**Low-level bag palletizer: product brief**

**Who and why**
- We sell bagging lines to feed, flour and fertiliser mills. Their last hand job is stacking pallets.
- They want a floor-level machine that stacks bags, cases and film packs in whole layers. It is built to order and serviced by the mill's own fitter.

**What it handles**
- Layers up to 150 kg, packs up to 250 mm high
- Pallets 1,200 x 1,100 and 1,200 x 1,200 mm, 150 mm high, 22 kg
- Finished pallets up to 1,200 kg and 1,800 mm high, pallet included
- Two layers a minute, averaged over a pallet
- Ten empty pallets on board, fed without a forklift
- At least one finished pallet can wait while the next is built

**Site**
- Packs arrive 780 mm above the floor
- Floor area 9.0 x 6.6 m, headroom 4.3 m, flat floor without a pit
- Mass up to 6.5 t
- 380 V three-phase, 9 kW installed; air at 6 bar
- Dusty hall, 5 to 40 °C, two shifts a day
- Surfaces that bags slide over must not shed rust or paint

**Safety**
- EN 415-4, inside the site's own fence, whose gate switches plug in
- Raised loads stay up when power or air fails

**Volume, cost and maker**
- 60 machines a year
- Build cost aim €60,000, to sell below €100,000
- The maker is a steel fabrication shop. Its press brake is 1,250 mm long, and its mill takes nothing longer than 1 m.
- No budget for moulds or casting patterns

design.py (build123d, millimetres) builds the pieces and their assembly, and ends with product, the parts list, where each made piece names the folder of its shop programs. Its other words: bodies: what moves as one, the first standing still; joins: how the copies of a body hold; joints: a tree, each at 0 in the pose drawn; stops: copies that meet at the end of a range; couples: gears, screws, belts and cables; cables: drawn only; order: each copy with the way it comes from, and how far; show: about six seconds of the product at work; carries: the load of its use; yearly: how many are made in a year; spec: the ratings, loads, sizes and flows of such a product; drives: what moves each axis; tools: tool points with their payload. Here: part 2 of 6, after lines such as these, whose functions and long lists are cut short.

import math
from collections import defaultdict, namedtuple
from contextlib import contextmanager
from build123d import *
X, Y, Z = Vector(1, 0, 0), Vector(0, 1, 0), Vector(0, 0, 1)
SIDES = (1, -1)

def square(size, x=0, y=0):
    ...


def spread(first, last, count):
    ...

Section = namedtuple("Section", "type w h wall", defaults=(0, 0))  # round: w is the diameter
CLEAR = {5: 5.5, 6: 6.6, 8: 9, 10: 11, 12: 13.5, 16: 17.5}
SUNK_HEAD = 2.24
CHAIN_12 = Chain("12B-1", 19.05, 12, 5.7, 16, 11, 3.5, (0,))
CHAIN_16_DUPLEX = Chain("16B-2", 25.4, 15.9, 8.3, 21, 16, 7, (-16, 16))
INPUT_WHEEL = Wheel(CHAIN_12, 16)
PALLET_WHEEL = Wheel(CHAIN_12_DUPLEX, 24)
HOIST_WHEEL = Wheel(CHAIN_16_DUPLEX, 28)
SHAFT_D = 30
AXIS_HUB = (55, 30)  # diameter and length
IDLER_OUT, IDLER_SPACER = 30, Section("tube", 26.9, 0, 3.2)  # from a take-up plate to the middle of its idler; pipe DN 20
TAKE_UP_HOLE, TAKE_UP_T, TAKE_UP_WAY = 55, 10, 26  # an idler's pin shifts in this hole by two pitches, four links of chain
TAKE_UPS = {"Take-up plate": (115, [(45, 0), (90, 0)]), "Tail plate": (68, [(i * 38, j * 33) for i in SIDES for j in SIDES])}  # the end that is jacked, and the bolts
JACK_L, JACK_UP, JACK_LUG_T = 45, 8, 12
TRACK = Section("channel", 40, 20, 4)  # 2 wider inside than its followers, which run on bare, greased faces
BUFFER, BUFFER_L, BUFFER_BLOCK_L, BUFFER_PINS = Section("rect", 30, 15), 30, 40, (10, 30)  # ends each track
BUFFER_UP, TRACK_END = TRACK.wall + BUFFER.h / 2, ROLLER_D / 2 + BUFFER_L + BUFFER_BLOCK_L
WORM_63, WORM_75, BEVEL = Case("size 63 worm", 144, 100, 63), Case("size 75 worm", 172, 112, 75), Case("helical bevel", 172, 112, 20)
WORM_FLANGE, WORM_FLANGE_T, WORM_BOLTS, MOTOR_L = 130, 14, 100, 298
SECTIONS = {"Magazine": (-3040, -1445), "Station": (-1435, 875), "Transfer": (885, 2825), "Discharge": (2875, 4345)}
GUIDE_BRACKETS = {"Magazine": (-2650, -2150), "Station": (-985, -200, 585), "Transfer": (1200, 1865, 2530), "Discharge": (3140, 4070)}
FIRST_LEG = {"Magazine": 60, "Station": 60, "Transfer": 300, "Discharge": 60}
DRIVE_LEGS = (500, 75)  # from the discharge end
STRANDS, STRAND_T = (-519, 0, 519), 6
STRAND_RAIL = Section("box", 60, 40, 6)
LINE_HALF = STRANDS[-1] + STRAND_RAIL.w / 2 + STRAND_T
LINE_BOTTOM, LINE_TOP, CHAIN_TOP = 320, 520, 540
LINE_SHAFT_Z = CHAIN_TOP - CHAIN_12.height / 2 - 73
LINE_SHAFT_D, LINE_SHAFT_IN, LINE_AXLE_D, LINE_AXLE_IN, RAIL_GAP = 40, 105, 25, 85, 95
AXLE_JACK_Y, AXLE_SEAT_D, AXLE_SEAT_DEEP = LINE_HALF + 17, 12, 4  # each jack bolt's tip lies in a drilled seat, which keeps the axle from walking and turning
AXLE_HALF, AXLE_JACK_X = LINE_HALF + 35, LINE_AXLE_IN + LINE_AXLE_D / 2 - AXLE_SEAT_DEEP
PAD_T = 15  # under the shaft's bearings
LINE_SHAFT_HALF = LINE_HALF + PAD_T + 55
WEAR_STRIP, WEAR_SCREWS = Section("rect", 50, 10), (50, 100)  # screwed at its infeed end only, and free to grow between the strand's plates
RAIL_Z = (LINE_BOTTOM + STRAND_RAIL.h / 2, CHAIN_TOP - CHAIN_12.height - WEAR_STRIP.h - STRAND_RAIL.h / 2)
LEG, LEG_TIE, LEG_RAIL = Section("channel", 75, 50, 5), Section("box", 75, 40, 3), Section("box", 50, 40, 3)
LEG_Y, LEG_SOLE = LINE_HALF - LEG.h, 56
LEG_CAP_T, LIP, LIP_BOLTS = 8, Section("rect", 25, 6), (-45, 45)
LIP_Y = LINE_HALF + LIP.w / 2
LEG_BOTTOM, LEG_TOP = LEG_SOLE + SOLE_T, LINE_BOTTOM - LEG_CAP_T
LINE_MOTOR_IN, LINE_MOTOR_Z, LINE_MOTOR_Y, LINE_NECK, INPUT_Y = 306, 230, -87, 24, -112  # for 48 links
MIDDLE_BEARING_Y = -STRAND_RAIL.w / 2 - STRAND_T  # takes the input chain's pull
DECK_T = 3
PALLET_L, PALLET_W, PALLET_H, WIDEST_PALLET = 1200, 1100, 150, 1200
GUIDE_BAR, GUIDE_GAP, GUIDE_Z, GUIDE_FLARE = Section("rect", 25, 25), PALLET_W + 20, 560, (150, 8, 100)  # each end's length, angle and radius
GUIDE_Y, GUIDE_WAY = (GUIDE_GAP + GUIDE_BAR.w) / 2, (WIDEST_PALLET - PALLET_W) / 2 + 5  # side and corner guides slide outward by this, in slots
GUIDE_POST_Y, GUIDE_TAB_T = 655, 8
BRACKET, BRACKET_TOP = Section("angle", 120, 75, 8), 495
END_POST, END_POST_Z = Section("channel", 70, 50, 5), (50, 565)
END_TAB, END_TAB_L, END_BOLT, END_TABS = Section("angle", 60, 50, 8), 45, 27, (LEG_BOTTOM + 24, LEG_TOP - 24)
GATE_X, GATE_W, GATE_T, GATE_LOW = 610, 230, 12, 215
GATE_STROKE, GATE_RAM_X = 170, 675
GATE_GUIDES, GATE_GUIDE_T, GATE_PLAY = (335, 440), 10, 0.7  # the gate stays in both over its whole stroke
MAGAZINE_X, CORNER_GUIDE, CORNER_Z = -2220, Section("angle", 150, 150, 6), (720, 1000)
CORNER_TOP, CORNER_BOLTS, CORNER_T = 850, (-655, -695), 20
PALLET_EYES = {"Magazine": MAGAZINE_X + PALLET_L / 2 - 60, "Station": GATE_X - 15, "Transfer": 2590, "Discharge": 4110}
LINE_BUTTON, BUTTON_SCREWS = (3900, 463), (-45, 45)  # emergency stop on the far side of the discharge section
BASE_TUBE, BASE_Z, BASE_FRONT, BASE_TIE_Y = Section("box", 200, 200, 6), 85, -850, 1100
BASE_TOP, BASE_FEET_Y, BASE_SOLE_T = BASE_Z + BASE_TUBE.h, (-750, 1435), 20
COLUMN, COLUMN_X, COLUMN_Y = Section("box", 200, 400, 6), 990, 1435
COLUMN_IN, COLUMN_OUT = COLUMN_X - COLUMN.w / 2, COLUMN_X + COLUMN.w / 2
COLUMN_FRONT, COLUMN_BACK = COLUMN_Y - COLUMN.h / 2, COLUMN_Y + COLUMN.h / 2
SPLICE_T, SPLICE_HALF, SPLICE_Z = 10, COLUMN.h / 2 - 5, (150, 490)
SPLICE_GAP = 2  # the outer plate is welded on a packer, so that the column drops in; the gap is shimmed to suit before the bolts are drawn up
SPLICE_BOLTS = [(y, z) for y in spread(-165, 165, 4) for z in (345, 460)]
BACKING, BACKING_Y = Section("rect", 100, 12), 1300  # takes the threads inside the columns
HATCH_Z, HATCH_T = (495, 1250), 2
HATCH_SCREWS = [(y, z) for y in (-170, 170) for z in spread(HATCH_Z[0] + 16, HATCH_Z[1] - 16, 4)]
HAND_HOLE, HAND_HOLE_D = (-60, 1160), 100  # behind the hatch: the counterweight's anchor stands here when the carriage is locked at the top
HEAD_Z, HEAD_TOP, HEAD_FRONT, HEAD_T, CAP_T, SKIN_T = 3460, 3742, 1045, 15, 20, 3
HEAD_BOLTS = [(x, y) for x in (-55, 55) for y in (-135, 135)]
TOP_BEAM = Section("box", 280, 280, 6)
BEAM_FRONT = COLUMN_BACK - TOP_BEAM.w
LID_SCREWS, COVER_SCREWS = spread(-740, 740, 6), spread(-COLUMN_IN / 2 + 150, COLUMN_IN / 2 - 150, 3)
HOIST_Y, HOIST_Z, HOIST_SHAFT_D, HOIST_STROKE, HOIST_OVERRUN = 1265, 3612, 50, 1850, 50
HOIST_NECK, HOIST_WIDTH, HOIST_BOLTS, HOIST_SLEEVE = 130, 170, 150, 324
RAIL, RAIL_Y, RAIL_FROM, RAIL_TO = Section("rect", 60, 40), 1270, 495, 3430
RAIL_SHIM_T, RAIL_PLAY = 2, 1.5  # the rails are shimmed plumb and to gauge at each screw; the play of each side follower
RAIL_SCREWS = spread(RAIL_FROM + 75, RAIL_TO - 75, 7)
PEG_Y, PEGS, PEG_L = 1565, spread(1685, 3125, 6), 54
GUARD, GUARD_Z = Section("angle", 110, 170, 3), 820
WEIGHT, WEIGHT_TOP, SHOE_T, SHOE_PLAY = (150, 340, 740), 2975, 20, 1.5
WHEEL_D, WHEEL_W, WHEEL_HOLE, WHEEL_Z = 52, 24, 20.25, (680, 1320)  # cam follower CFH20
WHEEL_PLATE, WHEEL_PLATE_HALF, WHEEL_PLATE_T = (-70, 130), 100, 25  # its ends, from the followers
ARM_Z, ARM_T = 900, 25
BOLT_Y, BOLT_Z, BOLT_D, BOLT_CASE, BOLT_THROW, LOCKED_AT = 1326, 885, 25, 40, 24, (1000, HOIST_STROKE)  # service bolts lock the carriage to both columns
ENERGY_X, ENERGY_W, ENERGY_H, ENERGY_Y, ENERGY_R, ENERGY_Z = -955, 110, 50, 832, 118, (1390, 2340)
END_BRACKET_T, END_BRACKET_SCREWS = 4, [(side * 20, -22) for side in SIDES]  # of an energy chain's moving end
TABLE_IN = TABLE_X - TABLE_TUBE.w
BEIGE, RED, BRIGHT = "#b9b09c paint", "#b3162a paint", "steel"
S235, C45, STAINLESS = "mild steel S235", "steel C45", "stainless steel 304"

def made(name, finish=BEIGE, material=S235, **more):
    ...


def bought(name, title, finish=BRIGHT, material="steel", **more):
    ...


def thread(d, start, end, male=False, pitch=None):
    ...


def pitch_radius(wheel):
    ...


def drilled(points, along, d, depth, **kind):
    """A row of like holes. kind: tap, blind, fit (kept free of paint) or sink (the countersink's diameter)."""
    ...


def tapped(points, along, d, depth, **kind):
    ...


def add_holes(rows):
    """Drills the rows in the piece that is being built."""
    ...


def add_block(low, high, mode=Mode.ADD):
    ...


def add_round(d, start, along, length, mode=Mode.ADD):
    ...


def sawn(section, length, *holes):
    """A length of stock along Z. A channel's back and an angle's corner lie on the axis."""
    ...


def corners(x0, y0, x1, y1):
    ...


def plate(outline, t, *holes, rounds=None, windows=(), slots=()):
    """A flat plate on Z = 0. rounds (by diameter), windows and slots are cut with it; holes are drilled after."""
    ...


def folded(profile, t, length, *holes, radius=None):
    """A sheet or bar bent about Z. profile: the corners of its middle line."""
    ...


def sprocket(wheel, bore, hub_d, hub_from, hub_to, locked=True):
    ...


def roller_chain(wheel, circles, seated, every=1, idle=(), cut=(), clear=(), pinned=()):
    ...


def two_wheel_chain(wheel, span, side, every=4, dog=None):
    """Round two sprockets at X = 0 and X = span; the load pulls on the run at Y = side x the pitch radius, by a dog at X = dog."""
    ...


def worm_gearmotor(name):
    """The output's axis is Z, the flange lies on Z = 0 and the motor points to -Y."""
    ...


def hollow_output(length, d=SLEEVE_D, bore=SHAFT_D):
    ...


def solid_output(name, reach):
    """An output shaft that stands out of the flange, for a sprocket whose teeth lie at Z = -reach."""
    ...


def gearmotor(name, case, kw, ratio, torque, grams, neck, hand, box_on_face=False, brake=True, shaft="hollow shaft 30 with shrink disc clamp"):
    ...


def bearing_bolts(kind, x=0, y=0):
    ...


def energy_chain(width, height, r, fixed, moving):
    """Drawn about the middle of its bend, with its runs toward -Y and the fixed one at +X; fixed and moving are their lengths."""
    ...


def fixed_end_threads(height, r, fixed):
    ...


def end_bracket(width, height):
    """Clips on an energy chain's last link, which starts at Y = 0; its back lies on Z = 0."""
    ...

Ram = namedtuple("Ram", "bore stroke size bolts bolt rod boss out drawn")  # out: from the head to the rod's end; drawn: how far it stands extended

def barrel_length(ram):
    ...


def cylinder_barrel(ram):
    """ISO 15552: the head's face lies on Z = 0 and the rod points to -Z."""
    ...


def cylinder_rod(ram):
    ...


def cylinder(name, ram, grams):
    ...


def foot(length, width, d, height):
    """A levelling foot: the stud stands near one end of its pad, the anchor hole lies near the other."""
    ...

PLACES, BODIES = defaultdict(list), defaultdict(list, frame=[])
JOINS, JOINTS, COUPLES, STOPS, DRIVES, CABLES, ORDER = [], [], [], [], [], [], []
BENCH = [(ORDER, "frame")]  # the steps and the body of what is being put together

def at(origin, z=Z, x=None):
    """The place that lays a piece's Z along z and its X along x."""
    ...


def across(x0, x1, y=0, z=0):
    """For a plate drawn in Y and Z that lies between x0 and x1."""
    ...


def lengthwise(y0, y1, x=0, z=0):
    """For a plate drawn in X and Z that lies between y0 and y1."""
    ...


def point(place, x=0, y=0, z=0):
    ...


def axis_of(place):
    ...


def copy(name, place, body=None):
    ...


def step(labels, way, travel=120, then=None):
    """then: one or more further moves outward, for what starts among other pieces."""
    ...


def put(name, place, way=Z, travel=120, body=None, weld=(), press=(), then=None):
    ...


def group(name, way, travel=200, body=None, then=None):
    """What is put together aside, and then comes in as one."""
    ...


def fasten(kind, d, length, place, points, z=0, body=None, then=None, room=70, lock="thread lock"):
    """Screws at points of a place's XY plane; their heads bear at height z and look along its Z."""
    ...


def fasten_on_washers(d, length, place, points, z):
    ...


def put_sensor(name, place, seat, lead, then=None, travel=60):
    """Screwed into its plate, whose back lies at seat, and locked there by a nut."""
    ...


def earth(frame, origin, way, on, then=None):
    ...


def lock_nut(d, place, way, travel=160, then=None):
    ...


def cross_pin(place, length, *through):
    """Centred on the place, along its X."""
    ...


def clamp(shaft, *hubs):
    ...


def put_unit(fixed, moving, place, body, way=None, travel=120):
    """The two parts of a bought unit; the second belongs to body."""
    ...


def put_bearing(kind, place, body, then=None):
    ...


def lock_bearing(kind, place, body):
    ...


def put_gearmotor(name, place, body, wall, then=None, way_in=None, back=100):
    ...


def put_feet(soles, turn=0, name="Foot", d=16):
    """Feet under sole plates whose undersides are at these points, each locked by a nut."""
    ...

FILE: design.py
def put_buffers(tracks, end, way=Z):
    """A pad on a block in that end of each track which looks toward end; the block's pins are driven in from way."""
    pads = []
    for own, place, length in tracks:
        seat = place * Pos(0, BUFFER_UP) if axis_of(place).dot(end) < 0 else place * Pos(0, BUFFER_UP, length) * Rot(0, 180, 0)
        with group(f"buffer {len(PLACES['Buffer']) + 1}", end, BUFFER_BLOCK_L + BUFFER_L + 10):
            block = put("Buffer block", seat)
            pads.append(put("Buffer", seat * Pos(0, 0, BUFFER_BLOCK_L), -end))
        JOINS.append([pads[-1], block, "glue"])
        for z in BUFFER_PINS:
            cross_pin(at(point(seat, z=z), end, way), TRACK.w, own, block)
    return pads


def put_jack_lug(place, on, carrier="Take-up plate"):
    put("Jack lug", place * at((TAKE_UPS[carrier][0] + TAKE_UP_WAY / 2 + 1, 0, JACK_UP), X), axis_of(place), weld=[on])


def put_idler(name, place, carrier="Take-up plate", out=IDLER_OUT, then=None):
    """An idler on a plate that a jack screw pushes until the chain is taut; place lies on the wall's outer face, with its X toward the drive shaft."""
    way, inward, (end, bolts) = axis_of(place), place * Rot(180, 0, 0), TAKE_UPS[carrier]
    pin, spacer = ("Idler pin", "Idler spacer") if out == IDLER_OUT else ("Long idler pin", "Long idler spacer")
    put(carrier, place, way)
    fasten_on_washers(8, 20, place, bolts, TAKE_UP_T)
    with group(name, -way, 140 if then else out + 35, then=then):
        put(pin, inward)
        idler = put("Axis idler", inward * Pos(0, 0, out), way, body=name)
        put(spacer, inward, way)
    fasten("Bolt", 12, 25, place, [(0, 0)], TAKE_UP_T)
    fasten("Cap screw", 8, JACK_L, place * at((end + JACK_L, 0, JACK_UP), X), [(0, 0)], then=way * 300, room=TAKE_UP_WAY / 2 + JACK_LUG_T + 2 - JACK_L)
    hinge(name, point(inward, z=out), X)
    return idler


def put_stop_button(place):
    put("Stop button", place, axis_of(place))
    fasten("Cap screw", 5, 10, place, [(0, y) for y in BUTTON_SCREWS], 4, lock="nylon patch")


def put_chain(name, place, how="opened"):
    label = copy(name, place)
    BENCH[-1][0].append({"put": [label], "in_place": how})
    return label


def hinge(name, origin, axis, on=None, **more):
    JOINTS.append({"name": name, "type": "hinge", "on": on or BENCH[-1][1], "moves": name, "at": list(origin), "axis": list(axis), **more})


def slide(name, origin, axis, low, high, on="frame", moves=None, **more):
    JOINTS.append({"name": name, "type": "slide", "on": on, "moves": moves or name, "at": list(origin), "axis": list(axis), "range": [low, high], **more})


def chained(follows, drive, follower, driver, chain, **more):
    COUPLES.append({"follows": follows, "drive": drive, "between": [follower, driver], "belt": chain, **more})


def drive(joint, by, rated, peak, speed, brake=False):
    DRIVES.append({"joint": joint, "by": by, "rated": rated, "peak": peak, "speed": speed, "brake": brake})


def stop(joint, value, *between):
    STOPS.append({"joint": joint, "at": value, "between": list(between)})


def copies(name, shape):
    return [Part(shape.wrapped.Moved(place.wrapped)) for place in PLACES[name]]


# ===================================== Pallet line =====================================

GATE_RAM = Ram(40, GATE_STROKE, 54, 38, 6, 16, 35, 30, 0)


def span(section):
    return SECTIONS[section][1] - SECTIONS[section][0]


def rail_length(section):
    return span(section) - LINE_AXLE_IN - LINE_SHAFT_IN - 2 * RAIL_GAP


def rail_bolts(section):
    """Along a strand's rail, from its start."""
    return spread(40, rail_length(section) - 10 - 20, round(rail_length(section) / 560) + 1)


def leg_places(section):
    """Along the line, each with its piece; the magazine's middle frame has no legs."""
    start, end = SECTIONS[section]
    return [(start + FIRST_LEG[section], "Leg"), (end - DRIVE_LEGS[0], None if section == "Magazine" else "Leg"), (end - DRIVE_LEGS[1], "End leg" if section == "Discharge" else "Leg")]


def lip_bolts(section):
    return [x + dx for x, leg in leg_places(section) if leg for dx in LIP_BOLTS]


def strand_plate(section, notch, *holes, rounds=None):
    length, shaft, low = span(section), span(section) - LINE_SHAFT_IN, LINE_SHAFT_Z - notch
    outline = [(0, LINE_BOTTOM), (length, LINE_BOTTOM), (length, LINE_TOP - 30), (length - 30, LINE_TOP), (shaft + notch, LINE_TOP), (shaft + notch, low + 10),
               (shaft + notch - 10, low), (shaft - notch + 10, low), (shaft - notch, low + 10), (shaft - notch, LINE_TOP), (0, LINE_TOP)]
    return plate(outline, STRAND_T, *holes, rounds=rounds, slots=[((LINE_AXLE_IN + 10, LINE_SHAFT_Z), 65, LINE_AXLE_D + 0.4)])


def make_inner_plate(section):
    """Its notch lets a key reach the screws of a sprocket's clamp bush."""
    return strand_plate(section, 40)


def make_outer_plate(section):
    bolts = [(LINE_AXLE_IN + RAIL_GAP + x, z) for x in rail_bolts(section) for z in RAIL_Z]
    button = [tapped([(LINE_BUTTON[0] - SECTIONS[section][0] + x, LINE_BUTTON[1]) for x in BUTTON_SCREWS], Z, 5, STRAND_T)] * (section == "Discharge")
    return strand_plate(section, 25, *button, rounds={7: bolts})  # coarse holes for M6, as the pattern is long


def make_strand_rail(section):
    w, h, wall = STRAND_RAIL[1:]
    return sawn(STRAND_RAIL, rail_length(section), *[tapped([(side * w / 2, 0, z) for z in rail_bolts(section)], -side * X, 6, wall) for side in SIDES],
                tapped([(0, h / 2, z) for z in WEAR_SCREWS], -Y, 6, wall))


def make_wear_strip(section):
    screws = [(0, WEAR_STRIP.h / 2, z) for z in WEAR_SCREWS]
    return sawn(WEAR_STRIP, rail_length(section), drilled(screws, -Y, CLEAR[6], WEAR_STRIP.h, sink=SUNK_HEAD * 6))


def make_plate_lip(section):
    holes = [(0, -LIP.h / 2, x - SECTIONS[section][0]) for x in lip_bolts(section)]
    return sawn(LIP, span(section), drilled(holes, Y, CLEAR[8], LIP.h))


def deck_outline(section):
    half = (STRANDS[-1] - STRAND_RAIL.w) / 2
    return corners(10, -half, span(section) - 35, half)


def make_deck(section):
    if section != "Station":
        return plate(deck_outline(section), DECK_T)
    x = GATE_X - SECTIONS[section][0]
    return plate(deck_outline(section), DECK_T, windows=[(x - 6, -GATE_W / 2 - 6, x + GATE_T + 6, GATE_W / 2 + 6)], rounds={CLEAR[6]: square(GATE_RAM.bolts, x + GATE_RAM_X - GATE_X, 0)})


def make_side_guide(section):
    """Along X, with both ends flared toward +Y."""
    (flare, angle, radius), length = GUIDE_FLARE, span(section) - 100
    out = flare * math.tan(math.radians(angle))
    return folded([(0, out), (flare, 0), (length - flare, 0), (length, out)], GUIDE_BAR.w, GUIDE_BAR.h, radius=radius)


def make_pallet_chain(section):
    return two_wheel_chain(PALLET_WHEEL, span(section) - LINE_AXLE_IN - LINE_SHAFT_IN, 1, every=1)


for section in SECTIONS:
    for piece in ("inner plate", "outer plate", "strand rail", "plate lip"):
        made(f"{section} {piece}")
    made(f"{section} wear strip", "#3a3a38 plastic", "HDPE")
    made(f"{section} deck", "#e4e1d6 paint")
    made(f"{section} side guide", RED)
    bought(f"{section} pallet chain", "roller chain 12B-2 with connecting link", "#4a4a4c steel")


made("Bearing pad")
def make_bearing_pad():
    quarter = [(92, 14), (28, 50)]
    half = quarter + [(-x, y) for x, y in quarter[::-1]]
    return plate(half + [(-x, -y) for x, y in half], PAD_T, tapped(bearing_bolts("UCFL208"), Z, 14, PAD_T), rounds={LINE_SHAFT_D + 10: [(0, 0)]})


made("Leg")
def make_leg():
    return sawn(LEG, LEG_TOP - LEG_BOTTOM)


made("End leg")
def make_end_leg():
    return sawn(LEG, LEG_TOP - LEG_BOTTOM, drilled([(LEG.w / 2, END_BOLT, z - LEG_BOTTOM) for z in END_TABS], -X, CLEAR[10], LEG.wall))


made("Leg cap")
def make_leg_cap():
    return plate(corners(-60, LEG_Y - LIP_Y, 60, LIP.w / 2), LEG_CAP_T, tapped([(x, 0) for x in LIP_BOLTS], Z, 8, LEG_CAP_T))


made("Leg tie")
def make_leg_tie():
    return sawn(LEG_TIE, 2 * LEG_Y)


made("Leg rail")
def make_leg_rail():
    return sawn(LEG_RAIL, DRIVE_LEGS[0] - DRIVE_LEGS[1] - LEG.w)


made("Long leg rail")
def make_long_leg_rail():
    return sawn(LEG_RAIL, span("Magazine") - FIRST_LEG["Magazine"] - DRIVE_LEGS[1] - LEG.w)


def motor_slots(shift):
    """For a gearmotor that is shifted to take up its chain."""
    return [(bolt, CLEAR[10] + shift, CLEAR[10]) for bolt in square(WORM_BOLTS)]


made("Conveyor motor plate")
def make_conveyor_motor_plate():
    x0, x1 = (LINE_MOTOR_IN - DRIVE_LEGS[0] + LEG.w / 2, LINE_MOTOR_IN - DRIVE_LEGS[1] - LEG.w / 2)
    return plate(corners(x0, LEG_BOTTOM - LINE_MOTOR_Z, x1, LINE_BOTTOM - LINE_MOTOR_Z - 4), 8, slots=[((0, 0), 70, 50), *motor_slots(20)])


gearmotor("Conveyor", BEVEL, 0.75, 60, 280, 24000, LINE_NECK, -1, box_on_face=True, brake=False, shaft="solid shaft 30")
def make_conveyor_motor():
    return worm_gearmotor("Conveyor")


def make_conveyor_motor_output():
    return solid_output("Conveyor", LINE_MOTOR_Y - INPUT_Y)


# Under the magazine, where the pallets are empty
gearmotor("Light conveyor", BEVEL, 0.37, 60, 140, 19000, LINE_NECK, -1, box_on_face=True, brake=False, shaft="solid shaft 30")
def make_light_conveyor_motor():
    return worm_gearmotor("Light conveyor")


def make_light_conveyor_motor_output():
    return solid_output("Light conveyor", LINE_MOTOR_Y - INPUT_Y)


bought("Motor sprocket", "sprocket 12B-1 z16 on a keyless clamp bush 30, for 600 N m", "blackened steel")
def make_motor_sprocket():
    return sprocket(INPUT_WHEEL, SHAFT_D, AXIS_HUB[0], -CHAIN_12.tooth / 2, AXIS_HUB[1])


bought("Input sprocket", "sprocket 12B-1 z16 on a keyless clamp bush 40, for 900 N m", "blackened steel")
def make_input_sprocket():
    return sprocket(INPUT_WHEEL, LINE_SHAFT_D, 70, -CHAIN_12.tooth / 2, AXIS_HUB[1])


bought("Input chain", "roller chain 12B-1 with connecting link", "#4a4a4c steel")
def make_input_chain():
    r, top = pitch_radius(INPUT_WHEEL), (LINE_MOTOR_IN - LINE_SHAFT_IN, LINE_SHAFT_Z - LINE_MOTOR_Z)
    return roller_chain(INPUT_WHEEL, [(0, 0, r), (*top, r)], [(0, -r), (top[0] + r, top[1])])


bought("Pallet sprocket", "sprocket 12B-2 z24 on a keyless clamp bush 40, for 900 N m", "blackened steel")
def make_pallet_sprocket():
    return sprocket(PALLET_WHEEL, LINE_SHAFT_D, 70, -28, 17)


bought("Pallet idler", "idler sprocket 12B-2 z24 on sealed ball bearings, bore 25", "blackened steel")
def make_pallet_idler():
    return sprocket(PALLET_WHEEL, LINE_AXLE_D + 0.06, 60, -29.5, 29.5, locked=False)


made("Conveyor shaft", BRIGHT, C45)
def make_conveyor_shaft():
    return sawn(Section("round", LINE_SHAFT_D), 2 * LINE_SHAFT_HALF)


made("Idler axle", "zinc steel", C45)
def make_idler_axle():
    seats = [(LINE_AXLE_D / 2, 0, AXLE_HALF + side * AXLE_JACK_Y) for side in SIDES]
    return sawn(Section("round", LINE_AXLE_D), 2 * AXLE_HALF, drilled(seats, -X, AXLE_SEAT_D, AXLE_SEAT_DEEP, blind=True))


made("Take-up lug")
def make_take_up_lug():
    return plate(corners(-17, -20, 17, 20), 15, tapped([(0, 0, 0)], Z, 10, 15))


made("Guide bracket")
def make_guide_bracket():
    return sawn(BRACKET, 50, tapped([(GUIDE_POST_Y - LINE_HALF, 0, 25)], Y, 8, BRACKET.wall))


made("Guide spacer")
def make_guide_spacer():
    return sawn(Section("tube", 25, 0, 8), GUIDE_Z - GUIDE_TAB_T - BRACKET_TOP)


def slotted_tab(near, far):
    """Along X from its guide, for bolts that stand from near to far when the guide is at its narrowest."""
    first = near - GUIDE_WAY
    return plate(corners(0, -25, far + 17, 25), GUIDE_TAB_T, slots=[(((first + far) / 2, 0), far - first + CLEAR[8] + 4, CLEAR[8])])


made("Guide tab", RED)
def make_guide_tab():
    return slotted_tab(*[GUIDE_POST_Y - GUIDE_GAP / 2] * 2)


made("End post", RED)
def make_end_post():
    return sawn(END_POST, END_POST_Z[1] - END_POST_Z[0])


made("End post tab", RED)
def make_end_post_tab():
    return sawn(END_TAB, END_TAB_L, drilled([(0, END_BOLT, END_TAB_L / 2)], X, CLEAR[10], END_TAB.wall))


made("Pallet stop")
def make_pallet_stop():
    half, top = GATE_W / 2, CHAIN_TOP + PALLET_H
    side = [(half, GATE_LOW), (half, top - 60), (half - 20, top - 60), (half - 20, top - 72), (25, top - 72), (25, top)]
    return plate(side + [(-y, z) for y, z in side[::-1]], GATE_T, windows=[(20 - half, GATE_LOW + 50, half - 20, top - 94)])


made("Pallet stop guide")
def make_pallet_stop_guide():
    """About the gate's middle; its X runs to the outer strand."""
    x, y = GATE_W / 2 + GATE_PLAY, GATE_T / 2 + GATE_PLAY
    return plate(corners(-x - 12, -28, STRANDS[-1] / 2 - STRAND_RAIL.w / 2 - STRAND_T, 28), GATE_GUIDE_T, windows=[(-x - 3, -y, x + 3, y)])


made("Pallet stop shoe")
def make_pallet_stop_shoe():
    return plate(corners(GATE_X - GATE_RAM_X - 10, -40, 25, 40), 10, rounds={CLEAR[8]: [(0, 0)]})


cylinder("Stop", GATE_RAM, 1200)
def make_stop_cylinder():
    return cylinder_barrel(GATE_RAM)


def make_stop_piston_rod():
    return cylinder_rod(GATE_RAM)


bought("Pallet", "plastic pallet 1200 x 1100 x 150", "#1c4f96 plastic", "HDPE", prop=True, grams=22000)
def make_pallet():
    with BuildPart() as pallet:
        with BuildSketch():
            RectangleRounded(PALLET_L, PALLET_W, 30)
        extrude(amount=PALLET_H)
        for side in SIDES:
            add_block((side * 270 - 150, -PALLET_W, 20), (side * 270 + 150, PALLET_W, 120), Mode.SUBTRACT)
            add_block((-PALLET_L, side * 235 - 130, 20), (PALLET_L, side * 235 + 130, 120), Mode.SUBTRACT)
    return pallet.part


def build_leg_frame(x, leg, open_top):
    """The middle frame is open at the top, to let the gearmotor through; under the magazine it has no legs."""
    ties = [copy("Leg tie", at((x, -LEG_Y, z), Y)) for z in (LEG_BOTTOM + LEG_TIE.h / 2, LINE_BOTTOM - LEG_TIE.h / 2)[:2 - open_top]]
    step(ties, Z)
    legs = [put(leg, at((x, side * LEG_Y, LEG_BOTTOM if side > 0 else LEG_TOP), side * Z), side * Y, weld=ties) for side in SIDES if leg]
    for side, upright in zip(SIDES, legs):
        put("Sole plate", Pos(x, side * (LEG_Y + LEG.h / 2), LEG_SOLE), -Z, weld=[upright])
        put("Leg cap", Pos(x, side * LIP_Y, LEG_TOP) * Rot(0, 0, 90 - 90 * side), weld=[upright])
    return ties, legs


def build_conveyor(section):
    start, end = SECTIONS[section]
    name, rails_from, gap = section.lower() + " conveyor", start + LINE_AXLE_IN + RAIL_GAP, STRAND_RAIL.w / 2
    guided = (1,) if section == "Discharge" else SIDES
    legs_x, legs = zip(*leg_places(section))
    frames = [build_leg_frame(x, leg, x == legs_x[1]) for x, leg in zip(legs_x, legs)]
    earth(section, (legs_x[2] - LEG_TIE.w / 2, LEG_Y - 90, LEG_BOTTOM + LEG_TIE.h / 2), -X, frames[2][0][0])
    rail, k, ties = ("Leg rail", 1, []) if legs[1] else ("Long leg rail", 0, frames[1][0])
    for i, side in enumerate(SIDES):
        put(rail, at((legs_x[k] + LEG.w / 2, side * (LEG_Y + LEG_RAIL.w / 2), LEG_BOTTOM + LEG_RAIL.h / 2), X), side * Y, weld=[frames[k][1][i], frames[2][1][i], *ties])
    put("Conveyor motor plate", lengthwise(LINE_MOTOR_Y - 8, LINE_MOTOR_Y, end - LINE_MOTOR_IN, LINE_MOTOR_Z), Z, 300, weld=frames[1][0] + frames[2][0])
    inner = {}
    for y in STRANDS:
        with group(f"{name} strand at {y}", Z):
            sides = [side for side in SIDES if abs(y + side * gap) < STRANDS[-1]]
            rails = [copy(f"{section} strand rail", at((rails_from, y, z), X)) for z in RAIL_Z]
            step(rails, Z)
            for side in sides:
                inner[y, side] = put(f"{section} inner plate", lengthwise(y + side * gap, y + side * (gap + STRAND_T), start), side * Y, weld=rails)
        JOINS.extend([inner[y, side], ties[1], "weld"] for side in sides for ties, _ in frames[::2])
    put("Bearing pad", at((end - LINE_SHAFT_IN, MIDDLE_BEARING_Y, LINE_SHAFT_Z), -Y), -Y, weld=[inner[0, -1]])
    for side in SIDES if section == "Station" else ():
        for z in GATE_GUIDES:
            put("Pallet stop guide", at((GATE_X + GATE_T / 2, side * STRANDS[-1] / 2, z), Z, side * Y), Z, 250, weld=[inner[side * STRANDS[-1], -side]])
    for y0, y1 in zip(STRANDS, STRANDS[1:]):
        put(f"{section} deck", Pos(start, (y0 + y1) / 2, LINE_TOP), weld=[inner[y0, 1], inner[y1, -1]])
    for side in SIDES:
        face = side * LINE_HALF
        with group(f"{name} side {side}", side * Y):
            outer = put(f"{section} outer plate", lengthwise(face - side * STRAND_T, face, start))
            put(f"{section} plate lip", at((start, side * LIP_Y, LINE_BOTTOM + LIP.h / 2), X), side * Y, weld=[outer])
            put("Bearing pad", at((end - LINE_SHAFT_IN, face, LINE_SHAFT_Z), side * Y), side * Y, weld=[outer])
            put("Take-up lug", at((start + AXLE_JACK_X + 35, side * AXLE_JACK_Y, LINE_SHAFT_Z), X), side * Y, weld=[outer])
            for x in GUIDE_BRACKETS[section] if side in guided else ():
                put("Guide bracket", at((x + side * 25, face, BRACKET_TOP), -side * X, side * Y), side * Y, weld=[outer])
            for x in CORNERS_X if section == "Magazine" and side < 0 else ():
                put("Corner guide bracket", across(x - CORNER_T / 2, x + CORNER_T / 2), -Y, weld=[outer])
        fasten("Bolt", 6, 12, at((rails_from, face, 0), side * Y), [(x, -side * z) for x in rail_bolts(section) for z in RAIL_Z], then=side * Y * 300)
        fasten("Bolt", 8, 16, Pos(0, side * LIP_Y, LINE_BOTTOM + LIP.h), [(x, 0) for x in lip_bolts(section)], then=side * Y * 300, room=5)
    for side in guided:
        build_side_guide(section, side)
    if section == "Magazine":
        build_corner_guides()
    for y in STRANDS:
        strip = at((rails_from, y, CHAIN_TOP - CHAIN_12.height - WEAR_STRIP.h / 2), X)
        put(f"{section} wear strip", strip)
        fasten("Sunk screw", 6, 16, Pos(rails_from, y, CHAIN_TOP - CHAIN_12.height), [(x, 0) for x in WEAR_SCREWS])

    motor = at((end - LINE_MOTOR_IN, LINE_MOTOR_Y, LINE_MOTOR_Z), Y, Z)
    by = put_gearmotor("Light conveyor" if section == "Magazine" else "Conveyor", motor, name + " motor", 8, way_in=[-X * 360, Y * (-900 if section == "Magazine" else 900)])
    pinion = lengthwise(INPUT_Y, INPUT_Y, end - LINE_MOTOR_IN, LINE_MOTOR_Z) * Rot(0, 0, 90)
    small = put("Motor sprocket", pinion, -Y, 60, name + " motor")
    clamp(by[1], small)
    middle = at((end - LINE_SHAFT_IN, MIDDLE_BEARING_Y - PAD_T, LINE_SHAFT_Z), -Y, -X)
    put_bearing("UCFL208", middle, name, X * 300)
    on_shaft = [at((end - LINE_SHAFT_IN, y, LINE_SHAFT_Z), way) for y, way in zip((*STRANDS, INPUT_Y), (Y, Y, -Y, -Y))]
    wheels = [copy(wheel, place, name) for wheel, place in zip(["Pallet sprocket"] * 3 + ["Input sprocket"], on_shaft)]
    step(wheels, X, 220)
    clamp(put("Conveyor shaft", lengthwise(0, LINE_SHAFT_HALF, end - LINE_SHAFT_IN, LINE_SHAFT_Z), -Y, 1400, name), *wheels)
    for side in SIDES:
        seat = at((end - LINE_SHAFT_IN, side * (LINE_HALF + PAD_T), LINE_SHAFT_Z), side * Y, -side * X)
        put_bearing("UCFL208", seat, name)
        lock_bearing("UCFL208", seat, name)
    lock_bearing("UCFL208", middle, name)  # its housing floats on its bolts until the shaft lies in the outer two
    on_axle = [lengthwise(y, y, start + LINE_AXLE_IN, LINE_SHAFT_Z) for y in STRANDS]
    idlers = [copy("Pallet idler", place, f"{name} idler {k}") for k, place in enumerate(on_axle, 1)]
    step(idlers, -X, 200)
    put("Idler axle", lengthwise(0, AXLE_HALF, start + LINE_AXLE_IN, LINE_SHAFT_Z), -Y, 1300)
    tip = AXLE_JACK_X - (AXLE_SEAT_D - 10) / 2 / math.tan(math.radians(59))
    for side in SIDES:
        fasten("Bolt", 10, 60, across(start + tip + 60, end), [(side * AXLE_JACK_Y, LINE_SHAFT_Z)], then=side * Y * 400, room=10)
    hinge(name, (end - LINE_SHAFT_IN, 0, LINE_SHAFT_Z), Y)
    hinge(name + " motor", motor.position, Y)
    chained(name + " motor", name, small, wheels[3], put_chain("Input chain", lengthwise(INPUT_Y, INPUT_Y, end - LINE_MOTOR_IN, LINE_MOTOR_Z)), ratio=1)
    for k, place in enumerate(on_axle):
        hinge(f"{name} idler {k + 1}", place.position, Y)
        chained(f"{name} idler {k + 1}", name, idlers[k], wheels[k], put_chain(f"{section} pallet chain", place), ratio=1)
    drive(name, by, *((140, 280) if section == "Magazine" else (280, 560)), 140)
    if section == "Discharge":
        put_stop_button(at((LINE_BUTTON[0], LINE_HALF, LINE_BUTTON[1]), Y, Z))
        for side in SIDES:
            build_end_post(side, legs_x[2] + LEG.w / 2, end)
    if section == "Station":
        for side, gate in zip(SIDES, ("far pallet stop", "near pallet stop")):
            build_pallet_stop(gate, side * STRANDS[-1] / 2)
    for x, leg, turn in zip(legs_x, legs, (0, 0 if section == "Discharge" else 180, 180)):
        put_feet([(x, side * (LEG_Y + LEG.h / 2), LEG_SOLE) for side in SIDES if leg], turn)


def build_side_guide(section, side):
    xs, first = GUIDE_BRACKETS[section], SECTIONS[section][side < 0] + side * 50
    step([copy("Guide spacer", Pos(x, side * GUIDE_POST_Y, BRACKET_TOP)) for x in xs], Z)
    eye = at((PALLET_EYES[section], GUIDE_GAP / 2 + GUIDE_BAR.w, GUIDE_Z + GUIDE_BAR.h + 20), -Y, -X)
    with group(f"{section.lower()} side guide {side}", Z):
        bar = put(f"{section} side guide", at((first, side * GUIDE_Y, GUIDE_Z), Z, side * X))
        for x in xs:
            put("Guide tab", at((x, side * GUIDE_GAP / 2, GUIDE_Z - GUIDE_TAB_T), Z, side * Y), -Z, weld=[bar])
        if side > 0:
            put("Sensor bracket", eye * Pos(0, 0, -5), Y, weld=[bar])
    fasten_on_washers(8, 75, Pos(0, side * GUIDE_POST_Y, GUIDE_Z), [(x, 0) for x in xs], 0)
    if side > 0:
        put_sensor("Photo eye", eye * Pos(0, 0, 15), -20, section)


def build_end_post(side, flange, end):
    bolts = [(side * (LEG_Y + END_BOLT), z) for z in END_TABS]
    with group(f"end post {side}", X):
        post = put("End post", at((end + 5 + END_POST.h, side * (LEG_Y - END_POST.wall + END_POST.w / 2), END_POST_Z[0]), Z, Y))
        for z in END_TABS:
            put("End post tab", at((flange, side * LEG_Y, z - side * END_TAB_L / 2), side * Z), -X, weld=[post])
    fasten("Bolt", 10, 25, across(flange, end), bolts, END_TAB.wall, then=side * Y * 300, room=1)
    for y, z in bolts:
        lock_nut(10, at((flange - LEG.wall, y, z), -X), -X, 20, side * Y * 300)


def build_pallet_stop(name, y):
    ram = at((GATE_RAM_X, y, LINE_TOP - barrel_length(GATE_RAM)), Z, -Y)
    by = put_unit("Stop cylinder", "Stop piston rod", ram, name, -Z, 400)
    fasten("Cap screw", 6, 16, Pos(GATE_RAM_X, y, LINE_TOP + DECK_T), square(GATE_RAM.bolts))
    with group(name, -Z, 600, name):
        gate = put("Pallet stop", across(GATE_X, GATE_X + GATE_T, y))
        put("Pallet stop shoe", Pos(GATE_RAM_X, y, GATE_LOW - 10), -Z, weld=[gate])
    fasten("Bolt", 8, 25, at((GATE_RAM_X, y, GATE_LOW - 10), -Z), [(0, 0)], body=name)
    slide(name, ram.position, Z, -GATE_STROKE, 0)
    drive(name, by, 600, 750, 200)


CORNERS_X = [MAGAZINE_X + side * (PALLET_L / 2 - 35) for side in SIDES]
CORNER_BACK = -GUIDE_GAP / 2 - CORNER_GUIDE.wall
made("Corner guide bracket")
def make_corner_guide_bracket():
    back, nose = -LINE_HALF - 180, CORNER_BACK - GUIDE_WAY - 10
    outline = [(back, 420), (-LINE_HALF, 420), (-LINE_HALF, 480), (back + 60, 480), (back + 60, 740), (nose - 15, 780), (nose, 780), (nose, CORNER_TOP), (back, CORNER_TOP)]
    return plate(outline, CORNER_T, tapped([(y, CORNER_TOP, CORNER_T / 2) for y in CORNER_BOLTS], -Y, 8, 18, blind=True))


made("Corner tab", RED)
def make_corner_tab():
    return slotted_tab(*(CORNER_BACK - y for y in CORNER_BOLTS))


made("Corner guide", RED)
def make_corner_guide():
    return sawn(CORNER_GUIDE, CORNER_Z[1] - CORNER_Z[0])


def build_corner_guides():
    for side, x in zip(SIDES, CORNERS_X):
        with group(f"corner guide {side}", Z):
            guide = put("Corner guide", at((MAGAZINE_X + side * (PALLET_L / 2 + 15 + CORNER_GUIDE.wall), CORNER_BACK, CORNER_Z[side > 0]), -side * Z, -side * X))
            put("Corner tab", at((x, CORNER_BACK, CORNER_TOP), Z, -Y), -Y, weld=[guide])
        fasten_on_washers(8, 25, Pos(x, 0, CORNER_TOP), [(0, y) for y in CORNER_BOLTS], GUIDE_TAB_T)


def build_pallet_line():
    for section in SECTIONS:
        with group(section.lower() + " section", Z, 1200):
            build_conveyor(section)
    pallet = put("Pallet", Pos(0, 0, CHAIN_TOP), Z, 300)
    JOINS.extend([pallet, f"Station pallet chain-{k}", "rests"] for k in (1, 2, 3))


# =================================== Base and portal ===================================

HOIST_R = pitch_radius(HOIST_WHEEL)
HOIST_FEED = round(math.radians(HOIST_R), 3)  # millimetres of chain for a degree of the shaft
LIFT_Y, DROP_Y = HOIST_Y - HOIST_R, HOIST_Y + HOIST_R
ANCHOR_REACH = 70  # from an anchor's shoulder to the chain's last roller
ANCHOR_BOLTS, SHOE_BOLTS = [(0, side * 42) for side in SIDES], [(0, side * 130) for side in SIDES]
LIFT_END, DROP_END = ARM_Z + ARM_T + ANCHOR_REACH, WEIGHT_TOP + ANCHOR_REACH
STOP_BLOCK, STOP_L, STOP_Y, STOP_SCREWS, BUMPER = Section("rect", 60, 40), 80, RAIL_Y + 62, (35, 65), (40, 30)
HOIST_RANGE = (-HOIST_OVERRUN, HOIST_STROKE + HOIST_OVERRUN)
HOIST_STOPS = (WHEEL_Z[0] + HOIST_RANGE[0] - WHEEL_D / 2 - BUMPER[1], WHEEL_Z[1] + HOIST_RANGE[1] + WHEEL_D / 2 + BUMPER[1])
HOIST_SWITCH_LATE, HOIST_SWITCH_OUT = 5, 50  # past the working stroke, and from the column: each switch sees a wheel plate's rear edge from there to the buffer
HOIST_SWITCHES = {"Hoist low": WHEEL_Z[0] + WHEEL_PLATE[0] - HOIST_SWITCH_LATE, "Hoist high": WHEEL_Z[1] + WHEEL_PLATE[1] + HOIST_STROKE + HOIST_SWITCH_LATE}

RAIL_X, BOLT_HOLES, BOLT_HOLE_D = COLUMN_IN - RAIL_SHIM_T, [(BOLT_Y, BOLT_Z + lift) for lift in LOCKED_AT], BOLT_D + 3


made("Base front tube")
def make_base_front_tube():
    return sawn(BASE_TUBE, 2 * COLUMN_OUT - 10, drilled([(0, -BASE_TUBE.h / 2, COLUMN_OUT - 5 + side * COLUMN_X) for side in SIDES], Y, 30, BASE_TUBE.wall))


made("Base side tube")
def make_base_side_tube():
    start = BASE_FRONT + BASE_TUBE.w
    return sawn(BASE_TUBE, COLUMN_BACK - start, drilled([(0, -BASE_TUBE.h / 2, BASE_FEET_Y[1] - start)], Y, 30, BASE_TUBE.wall))


made("Base tie")
def make_base_tie():
    return sawn(BASE_TUBE, 2 * COLUMN_IN)


made("Base end plate")
def make_base_end_plate():
    half = BASE_TUBE.w / 2 - 1
    return plate(corners(-half, -half, half, half), 5, windows=[(-63, -78, 63, 24)])


made("Base sole plate")
def make_base_sole_plate():
    return plate(corners(-70, -70, 70, 70), BASE_SOLE_T, tapped([(0, 0, 0)], Z, 24, BASE_SOLE_T))


bought("Base foot", "levelling foot M24 with anchor pad 300 x 170", "#17181a paint", threads=[thread(24, (0, 0, 14), (0, 0, 150), True)])
def make_base_foot():
    return foot(300, 170, 24, 150)


made("Splice plate")
def make_splice_plate():
    return plate(corners(-SPLICE_HALF, SPLICE_Z[0], SPLICE_HALF, SPLICE_Z[1]), SPLICE_T, rounds={CLEAR[12]: SPLICE_BOLTS})


made("Splice packer")
def make_splice_packer():
    return plate(corners(-SPLICE_HALF, SPLICE_Z[0], SPLICE_HALF, BASE_TOP - 10), SPLICE_GAP)


made("Splice shim", "zinc steel")
def make_splice_shim():
    return plate(corners(-SPLICE_HALF, BASE_TOP, SPLICE_HALF, SPLICE_Z[1]), SPLICE_GAP, rounds={CLEAR[12]: SPLICE_BOLTS})


def splice_face(side, face):
    """Where a splice plate's inner face lies."""
    return side * COLUMN_X + face * (COLUMN.w / 2 + SPLICE_GAP * (face == side))


def stop_screws(end):
    return [(STOP_Y, HOIST_STOPS[end] + (z if end else -z)) for z in STOP_SCREWS]


def backed_screws(side):
    """The upper stop is on the gearmotor's side only, where it stalls the shaft."""
    return [(RAIL_Y, z) for z in RAIL_SCREWS] + stop_screws(0) + (stop_screws(1) if side > 0 else [])


def column(side, *more):
    """side: the way in which its outer face looks."""
    def on(face, points):
        return [(face * COLUMN.w / 2, y, z - BASE_TOP) for y, z in points]
    return sawn(COLUMN, HEAD_Z - CAP_T - BASE_TOP,
                *[drilled(on(face, SPLICE_BOLTS), -face * X, CLEAR[12], COLUMN.wall) for face in SIDES],
                drilled(on(-side, [(y - COLUMN_Y, z) for y, z in backed_screws(side)]), side * X, CLEAR[12], COLUMN.wall),
                drilled(on(-side, [(y - COLUMN_Y, z) for y, z in BOLT_HOLES]), side * X, BOLT_HOLE_D, COLUMN.wall),
                tapped(on(side, HATCH_SCREWS), -side * X, 6, COLUMN.wall),
                drilled(on(side, [HAND_HOLE]), -side * X, HAND_HOLE_D, COLUMN.wall), *more)


made("Near column")
def make_near_column():
    return column(1)


made("Far column")
def make_far_column():
    return column(-1, tapped([(COLUMN.w / 2, PEG_Y - COLUMN_Y, z - BASE_TOP) for z in PEGS], -X, 6, COLUMN.wall))


SPLICE_INNER = [(y, z) for y, z in SPLICE_BOLTS if y > 0]
SPLICE_MID = (SPLICE_INNER[0][0] + SPLICE_INNER[-1][0]) / 2
made("Splice backing")
def make_splice_backing():
    return plate(corners(-76, BASE_TOP + 30, 76, SPLICE_Z[1]), BACKING.h, tapped([(y - SPLICE_MID, z) for y, z in SPLICE_INNER], Z, 12, BACKING.h))


made("Rail backing")
def make_rail_backing():
    def on(points):
        return [(y - BACKING_Y, BACKING.h / 2, z - RAIL_FROM) for y, z in points]
    return sawn(BACKING, RAIL_TO - RAIL_FROM, tapped(on(backed_screws(1)), -Y, 12, BACKING.h), drilled(on(BOLT_HOLES), -Y, BOLT_HOLE_D, BACKING.h))


def chain_window(y):
    return -38, y - 35, 38, y + 35


made("Column cap")
def make_column_cap():
    return plate(corners(-COLUMN.w / 2, -COLUMN.h / 2, COLUMN.w / 2, COLUMN.h / 2), CAP_T, tapped(HEAD_BOLTS, Z, 16, CAP_T), windows=[chain_window(DROP_Y - COLUMN_Y)])


made("Column hatch")
def make_column_hatch():
    return plate(corners(-COLUMN.h / 2 + 12, HATCH_Z[0], COLUMN.h / 2 - 12, HATCH_Z[1]), HATCH_T, rounds={CLEAR[6]: HATCH_SCREWS})


made("Hoist rail", "#a89a6c steel", C45)
def make_hoist_rail():
    seats = [(0, RAIL.h / 2, z - RAIL_FROM) for z in RAIL_SCREWS]
    return sawn(RAIL, RAIL_TO - RAIL_FROM, drilled(seats, -Y, CLEAR[12], RAIL.h, sink=SUNK_HEAD * 12))


made("Rail shim", "zinc steel")
def make_rail_shim():
    return plate(corners(-RAIL.w / 2, -40, RAIL.w / 2, 40), RAIL_SHIM_T, rounds={CLEAR[12]: [(0, 0)]})


made("Layer peg")
def make_layer_peg():
    return sawn(Section("tube", 20, 0, 6), PEG_L)


made("Chain guard")
def make_chain_guard():
    return sawn(GUARD, HEAD_Z - 2 - GUARD_Z)


made("Hoist stop")
def make_hoist_stop():
    seats = [(0, STOP_BLOCK.h / 2, z) for z in STOP_SCREWS]
    return sawn(STOP_BLOCK, STOP_L, tapped([(0, 1, 0)], Z, 8, 16, blind=True), drilled(seats, -Y, CLEAR[12], STOP_BLOCK.h, sink=SUNK_HEAD * 12))


bought("Hoist buffer", "polyurethane buffer 40 x 30 with M8 stud, 90 Shore A", "black rubber", "TPU", threads=[thread(8, (0, 0, 0), (0, 0, -12), True)])
def make_hoist_buffer():
    with BuildPart() as buffer:
        add_round(BUMPER[0], (0, 0, 0), Z, BUMPER[1])
        add_round(8, (0, 0, 0), -Z, 12)
    return buffer.part


made("Counterweight", "dark grey paint")
def make_counterweight():
    thick, wide, high = WEIGHT
    ends = [tapped([(y, z, thick / 2) for _, y in SHOE_BOLTS], way, 10, 22, blind=True) for z, way in ((0, Y), (high, -Y))]
    return plate(corners(-wide / 2, 0, wide / 2, high), thick, *ends, tapped([(DROP_Y - COLUMN_Y, high, thick / 2)], -Y, 20, 45, blind=True))


made("Counterweight shoe", "white plastic", "acetal (POM)")
def make_counterweight_shoe():
    x, y = COLUMN.w / 2 - COLUMN.wall - SHOE_PLAY, COLUMN.h / 2 - COLUMN.wall - SHOE_PLAY
    quarter = [(x, 30), (x - 15, 30), (x - 15, y - 12), (50, y - 12), (50, y)]
    half = quarter + [(-a, b) for a, b in quarter[::-1]]
    return plate(half + [(a, -b) for a, b in half[::-1]], SHOE_T, rounds={CLEAR[10]: SHOE_BOLTS}, windows=[chain_window(DROP_Y - COLUMN_Y)])


def add_chain_eye(reach):
    """The tongues that take a chain's last pin, reach above the shoulder."""
    chain = CHAIN_16_DUPLEX
    add_block((-28, -16, 0), (28, 16, reach - 40))
    for row in chain.rows:
        add_block((row - chain.tooth / 2, -16, 0), (row + chain.tooth / 2, 16, reach + 15))
    add_round(chain.roller + 0.1, (-30, 0, reach), X, 60, Mode.SUBTRACT)


bought("Chain anchor", "chain anchor bolt M20 for 16B-2", "blackened steel", threads=[thread(20, (0, 0, 0), (0, 0, -40), True)])
def make_chain_anchor():
    with BuildPart() as anchor:
        add_round(20, (0, 0, 0), -Z, 40)
        add_chain_eye(ANCHOR_REACH)
    return anchor.part


bought("Anchor block", "chain anchor block with flange for 16B-2", "blackened steel")
def make_anchor_block():
    with BuildPart() as anchor:
        add_block((-28, -58, -20), (28, 58, 0))
        add_chain_eye(ARM_T + ANCHOR_REACH)
        add_holes([drilled(ANCHOR_BOLTS, -Z, CLEAR[12], 20)])
    return anchor.part


bought("Hoist chain", "roller chain 16B-2, 106 kN", "#2c2c2e steel")
def make_hoist_chain():
    """Hangs over its sprocket, down to the carriage in front and to the counterweight behind."""
    low, lift, drop = LIFT_END - HOIST_Z - 200, LIFT_END - HOIST_Z, DROP_END - HOIST_Z
    cut = [(-2 * HOIST_R, low - 2 * HOIST_R, 0, lift - 13), (0, low - 2 * HOIST_R, 2 * HOIST_R, drop - 13)]
    return roller_chain(HOIST_WHEEL, [(0, 0, HOIST_R), (0, low, HOIST_R)], [(-HOIST_R, 0), (-HOIST_R, lift), (HOIST_R, drop)], 1, cut=cut, clear=[(-HOIST_R, lift), (HOIST_R, drop)])


bought("Hoist sprocket", "sprocket 16B-2 z28 on a keyless clamp bush 50, for 1800 N m", "blackened steel")
def make_hoist_sprocket():
    return sprocket(HOIST_WHEEL, HOIST_SHAFT_D, 100, -40, 40)


made("Hoist shaft", BRIGHT, C45)
def make_hoist_shaft():
    return sawn(Section("round", HOIST_SHAFT_D), COLUMN_X + 60 + COLUMN_OUT + HOIST_SLEEVE)


HOIST_GLAND = Vector(125, -340, HOIST_NECK + HOIST_WIDTH / 2 + 110)
HOIST_MOTOR = "helical bevel geared motor 2.2 kW 380 V 1420 rpm 40:1, output 560 N m, hollow shaft 50 with shrink disc clamp for 2200 N m, brake 30 N m, encoder, lip seals, IP55"
bought("Hoist motor", HOIST_MOTOR, "#23272e paint", "cast iron", grams=68000, threads=[thread(12, (x, y, 0), (x, y, 18)) for x, y in square(HOIST_BOLTS)])
def make_hoist_motor():
    mid, face = HOIST_NECK + HOIST_WIDTH / 2, HOIST_NECK + HOIST_WIDTH
    with BuildPart() as unit:
        add_round(250, (0, 0, 0), Z, 18)
        add_round(160, (0, 0, 0), Z, face + 4)
        with BuildSketch(Plane.XY.offset(HOIST_NECK)):
            with Locations((0, -10)):
                RectangleRounded(230, 230, 25)
        extrude(amount=HOIST_WIDTH - 14)
        for x in SIDES:
            for y in (-105, 75):
                add_block((x * 115 - 20, y - 22, HOIST_NECK), (x * 115 + 20, y + 22, face))  # mounting feet
        with Locations((0, 0, face + 4)):
            with PolarLocations(62, 8):
                Cylinder(5, 24, mode=Mode.SUBTRACT)
        add_round(140, (0, -115, mid), -Y, 90)
        add_round(200, (0, -155, mid), -Y, 26)
        with BuildSketch(Plane.XZ.offset(205)):
            with Locations((0, mid)):
                Circle(88)
                with PolarLocations(93, 24):
                    Rectangle(16, 6)
        extrude(amount=210)
        add_round(206, (0, -415, mid), -Y, 160)
        chamfer(unit.edges().group_by(Axis.Y)[0], 20)
        add_block((-10, -410, mid + 70), (105, -265, mid + 150))  # terminal box
        add_round(25, HOIST_GLAND, -X, 22)
        add_round(75.2, (0, 0, 0), Z, face + 4, Mode.SUBTRACT)
        add_holes([drilled(square(HOIST_BOLTS), Z, 12, 18)])
    return unit.part


bought("Hoist motor output", HOIST_MOTOR)
def make_hoist_motor_output():
    return hollow_output(HOIST_SLEEVE, 75, HOIST_SHAFT_D)


made("Head floor")
def make_head_floor():
    outline = corners(-COLUMN.w / 2, HEAD_FRONT - COLUMN_Y, COLUMN.w / 2, COLUMN.h / 2)
    return plate(outline, HEAD_T, rounds={CLEAR[16]: HEAD_BOLTS}, windows=[chain_window(y - COLUMN_Y) for y in (LIFT_Y, DROP_Y)])


def head_wall(*holes, rounds):
    return plate(corners(HEAD_FRONT - HOIST_Y, HEAD_Z + HEAD_T - HOIST_Z, COLUMN_BACK - HOIST_Y, HEAD_TOP - HOIST_Z), HEAD_T, *holes, rounds=rounds)


made("Head inner wall")
def make_head_inner_wall():
    return head_wall(tapped(bearing_bolts("UCF210"), Z, 14, HEAD_T), rounds={HOIST_SHAFT_D + 10: [(0, 0)]})


made("Head motor wall")
def make_head_motor_wall():
    return head_wall(rounds={HOIST_SHAFT_D + 10: [(0, 0)], CLEAR[12]: square(HOIST_BOLTS)})


made("Head end wall")
def make_head_end_wall():
    return head_wall(rounds={20: [(COLUMN_BACK - HOIST_Y - 60, 0)]})  # grease hole


made("Head face")
def make_head_face():
    return plate(corners(HEAD_T - COLUMN.w / 2, HEAD_Z + HEAD_T, COLUMN.w / 2 - HEAD_T, HEAD_TOP), 5)


made("Top beam")
def make_top_beam():
    half, y = TOP_BEAM.h / 2, TOP_BEAM.w / 2 - 30
    under = [(-y, -half, COLUMN_IN + side * COLUMN_IN / 2 + x) for side in SIDES for x in COVER_SCREWS]
    return sawn(TOP_BEAM, 2 * COLUMN_IN, tapped(under, Y, 6, TOP_BEAM.wall), tapped([(y, half, COLUMN_IN + x) for x in LID_SCREWS], -Y, 6, TOP_BEAM.wall))


made("Shaft cover")
def make_shaft_cover():
    # In two halves, as the brake is 1250 long
    top, low, front, length = HEAD_TOP - SKIN_T / 2, HEAD_TOP - TOP_BEAM.h - SKIN_T / 2, HEAD_FRONT + SKIN_T / 2, COLUMN_IN - 2
    profile = [(BEAM_FRONT + 50, low), (COLUMN_FRONT - 20, low), (front, top - 70), (front, top), (front + 45, top)]
    lid = [(HEAD_FRONT + 25, HEAD_TOP, length / 2 + dx) for dx in COVER_SCREWS]
    return folded(profile, SKIN_T, length, drilled(lid, -Y, CLEAR[6], SKIN_T), drilled([(BEAM_FRONT + 30, low - SKIN_T / 2, length / 2 + dx) for dx in COVER_SCREWS], Y, CLEAR[6], SKIN_T))


NUT_BAR, NUT_BAR_HALF = Section("rect", 25, 6), COVER_SCREWS[-1] + 20
made("Cover nut bar")
def make_cover_nut_bar():
    return sawn(NUT_BAR, 2 * NUT_BAR_HALF, tapped([(0, NUT_BAR.h / 2, NUT_BAR_HALF + x) for x in COVER_SCREWS], -Y, 6, NUT_BAR.h))


def lid_screws():
    return [(side * COLUMN_IN / 2 + x, HEAD_FRONT + 25) for side in SIDES for x in COVER_SCREWS], [(x, COLUMN_BACK - 30) for x in LID_SCREWS]


made("Head lid")
def make_head_lid():
    return plate(corners(-COLUMN_OUT, HEAD_FRONT, COLUMN_OUT, COLUMN_BACK), SKIN_T, rounds={CLEAR[6]: sum(lid_screws(), [])})


ENERGY_RUN = ENERGY_Z[1] - ENERGY_Z[0]
bought("Energy chain", "energy chain 50 x 110, R118", "#141414 plastic", "PA6-GF30", threads=fixed_end_threads(ENERGY_H, ENERGY_R, ENERGY_RUN))
def make_energy_chain():
    return energy_chain(ENERGY_W, ENERGY_H, ENERGY_R, ENERGY_RUN, ENERGY_RUN)


bought("Energy chain bracket", "moving end bracket for energy chain 50 x 110", "#141414 paint")
def make_energy_chain_bracket():
    return end_bracket(ENERGY_W, ENERGY_H)


TRAY, TRAY_Z = Section("channel", 130, 30, 3), (ENERGY_Z[0] - 60, ENERGY_Z[1] + 10)
TRAY_BACK = ENERGY_Y + ENERGY_R + ENERGY_H / 2 + TRAY.wall


made("Energy chain tray")
def make_energy_chain_tray():
    return sawn(TRAY, TRAY_Z[1] - TRAY_Z[0], drilled([(x, 0, ENERGY_Z[0] + 25 - TRAY_Z[0]) for x, _ in END_BRACKET_SCREWS], Y, CLEAR[6], TRAY.wall))


made("Tray strut")
def make_tray_strut():
    return sawn(Section("box", 40, 40, 3), COLUMN_FRONT - GUARD.h - TRAY_BACK)


@group("base", Z)
def build_base():
    mid = BASE_Z + BASE_TUBE.h / 2
    front = put("Base front tube", at((5 - COLUMN_OUT, BASE_FRONT + BASE_TUBE.w / 2, mid), X))
    tie = put("Base tie", at((-COLUMN_IN, BASE_TIE_Y, mid), X))
    earth("Portal", (200 - TABLE_IN, BASE_TIE_Y + BASE_TUBE.w / 2, mid), Y, tie)
    for side in SIDES:
        x = side * COLUMN_X
        tube = put("Base side tube", at((x, BASE_FRONT + BASE_TUBE.w, mid), Y, -X), side * X, weld=[front, tie])
        put("Base end plate", across(side * COLUMN_OUT, side * (COLUMN_OUT - 5), BASE_FRONT + BASE_TUBE.w / 2, mid), side * X, weld=[front])
        put("Base end plate", lengthwise(COLUMN_BACK, COLUMN_BACK + 5, x, mid), Y, weld=[tube])
        for y, over in zip(BASE_FEET_Y, (front, tube)):
            put("Base sole plate", Pos(x, y, BASE_Z - BASE_SOLE_T), -Z, weld=[over])
        packer = put("Splice packer", across(side * COLUMN_OUT, splice_face(side, side), COLUMN_Y), side * X, weld=[tube])
        for face in SIDES:
            put("Splice plate", across(splice_face(side, face), splice_face(side, face) + face * SPLICE_T, COLUMN_Y), face * X, weld=[packer if face == side else tube])
    for y, turn in zip(BASE_FEET_Y, (90, -90)):
        put_feet([(side * COLUMN_X, y, BASE_Z - BASE_SOLE_T) for side in SIDES], turn, "Base foot", 24)
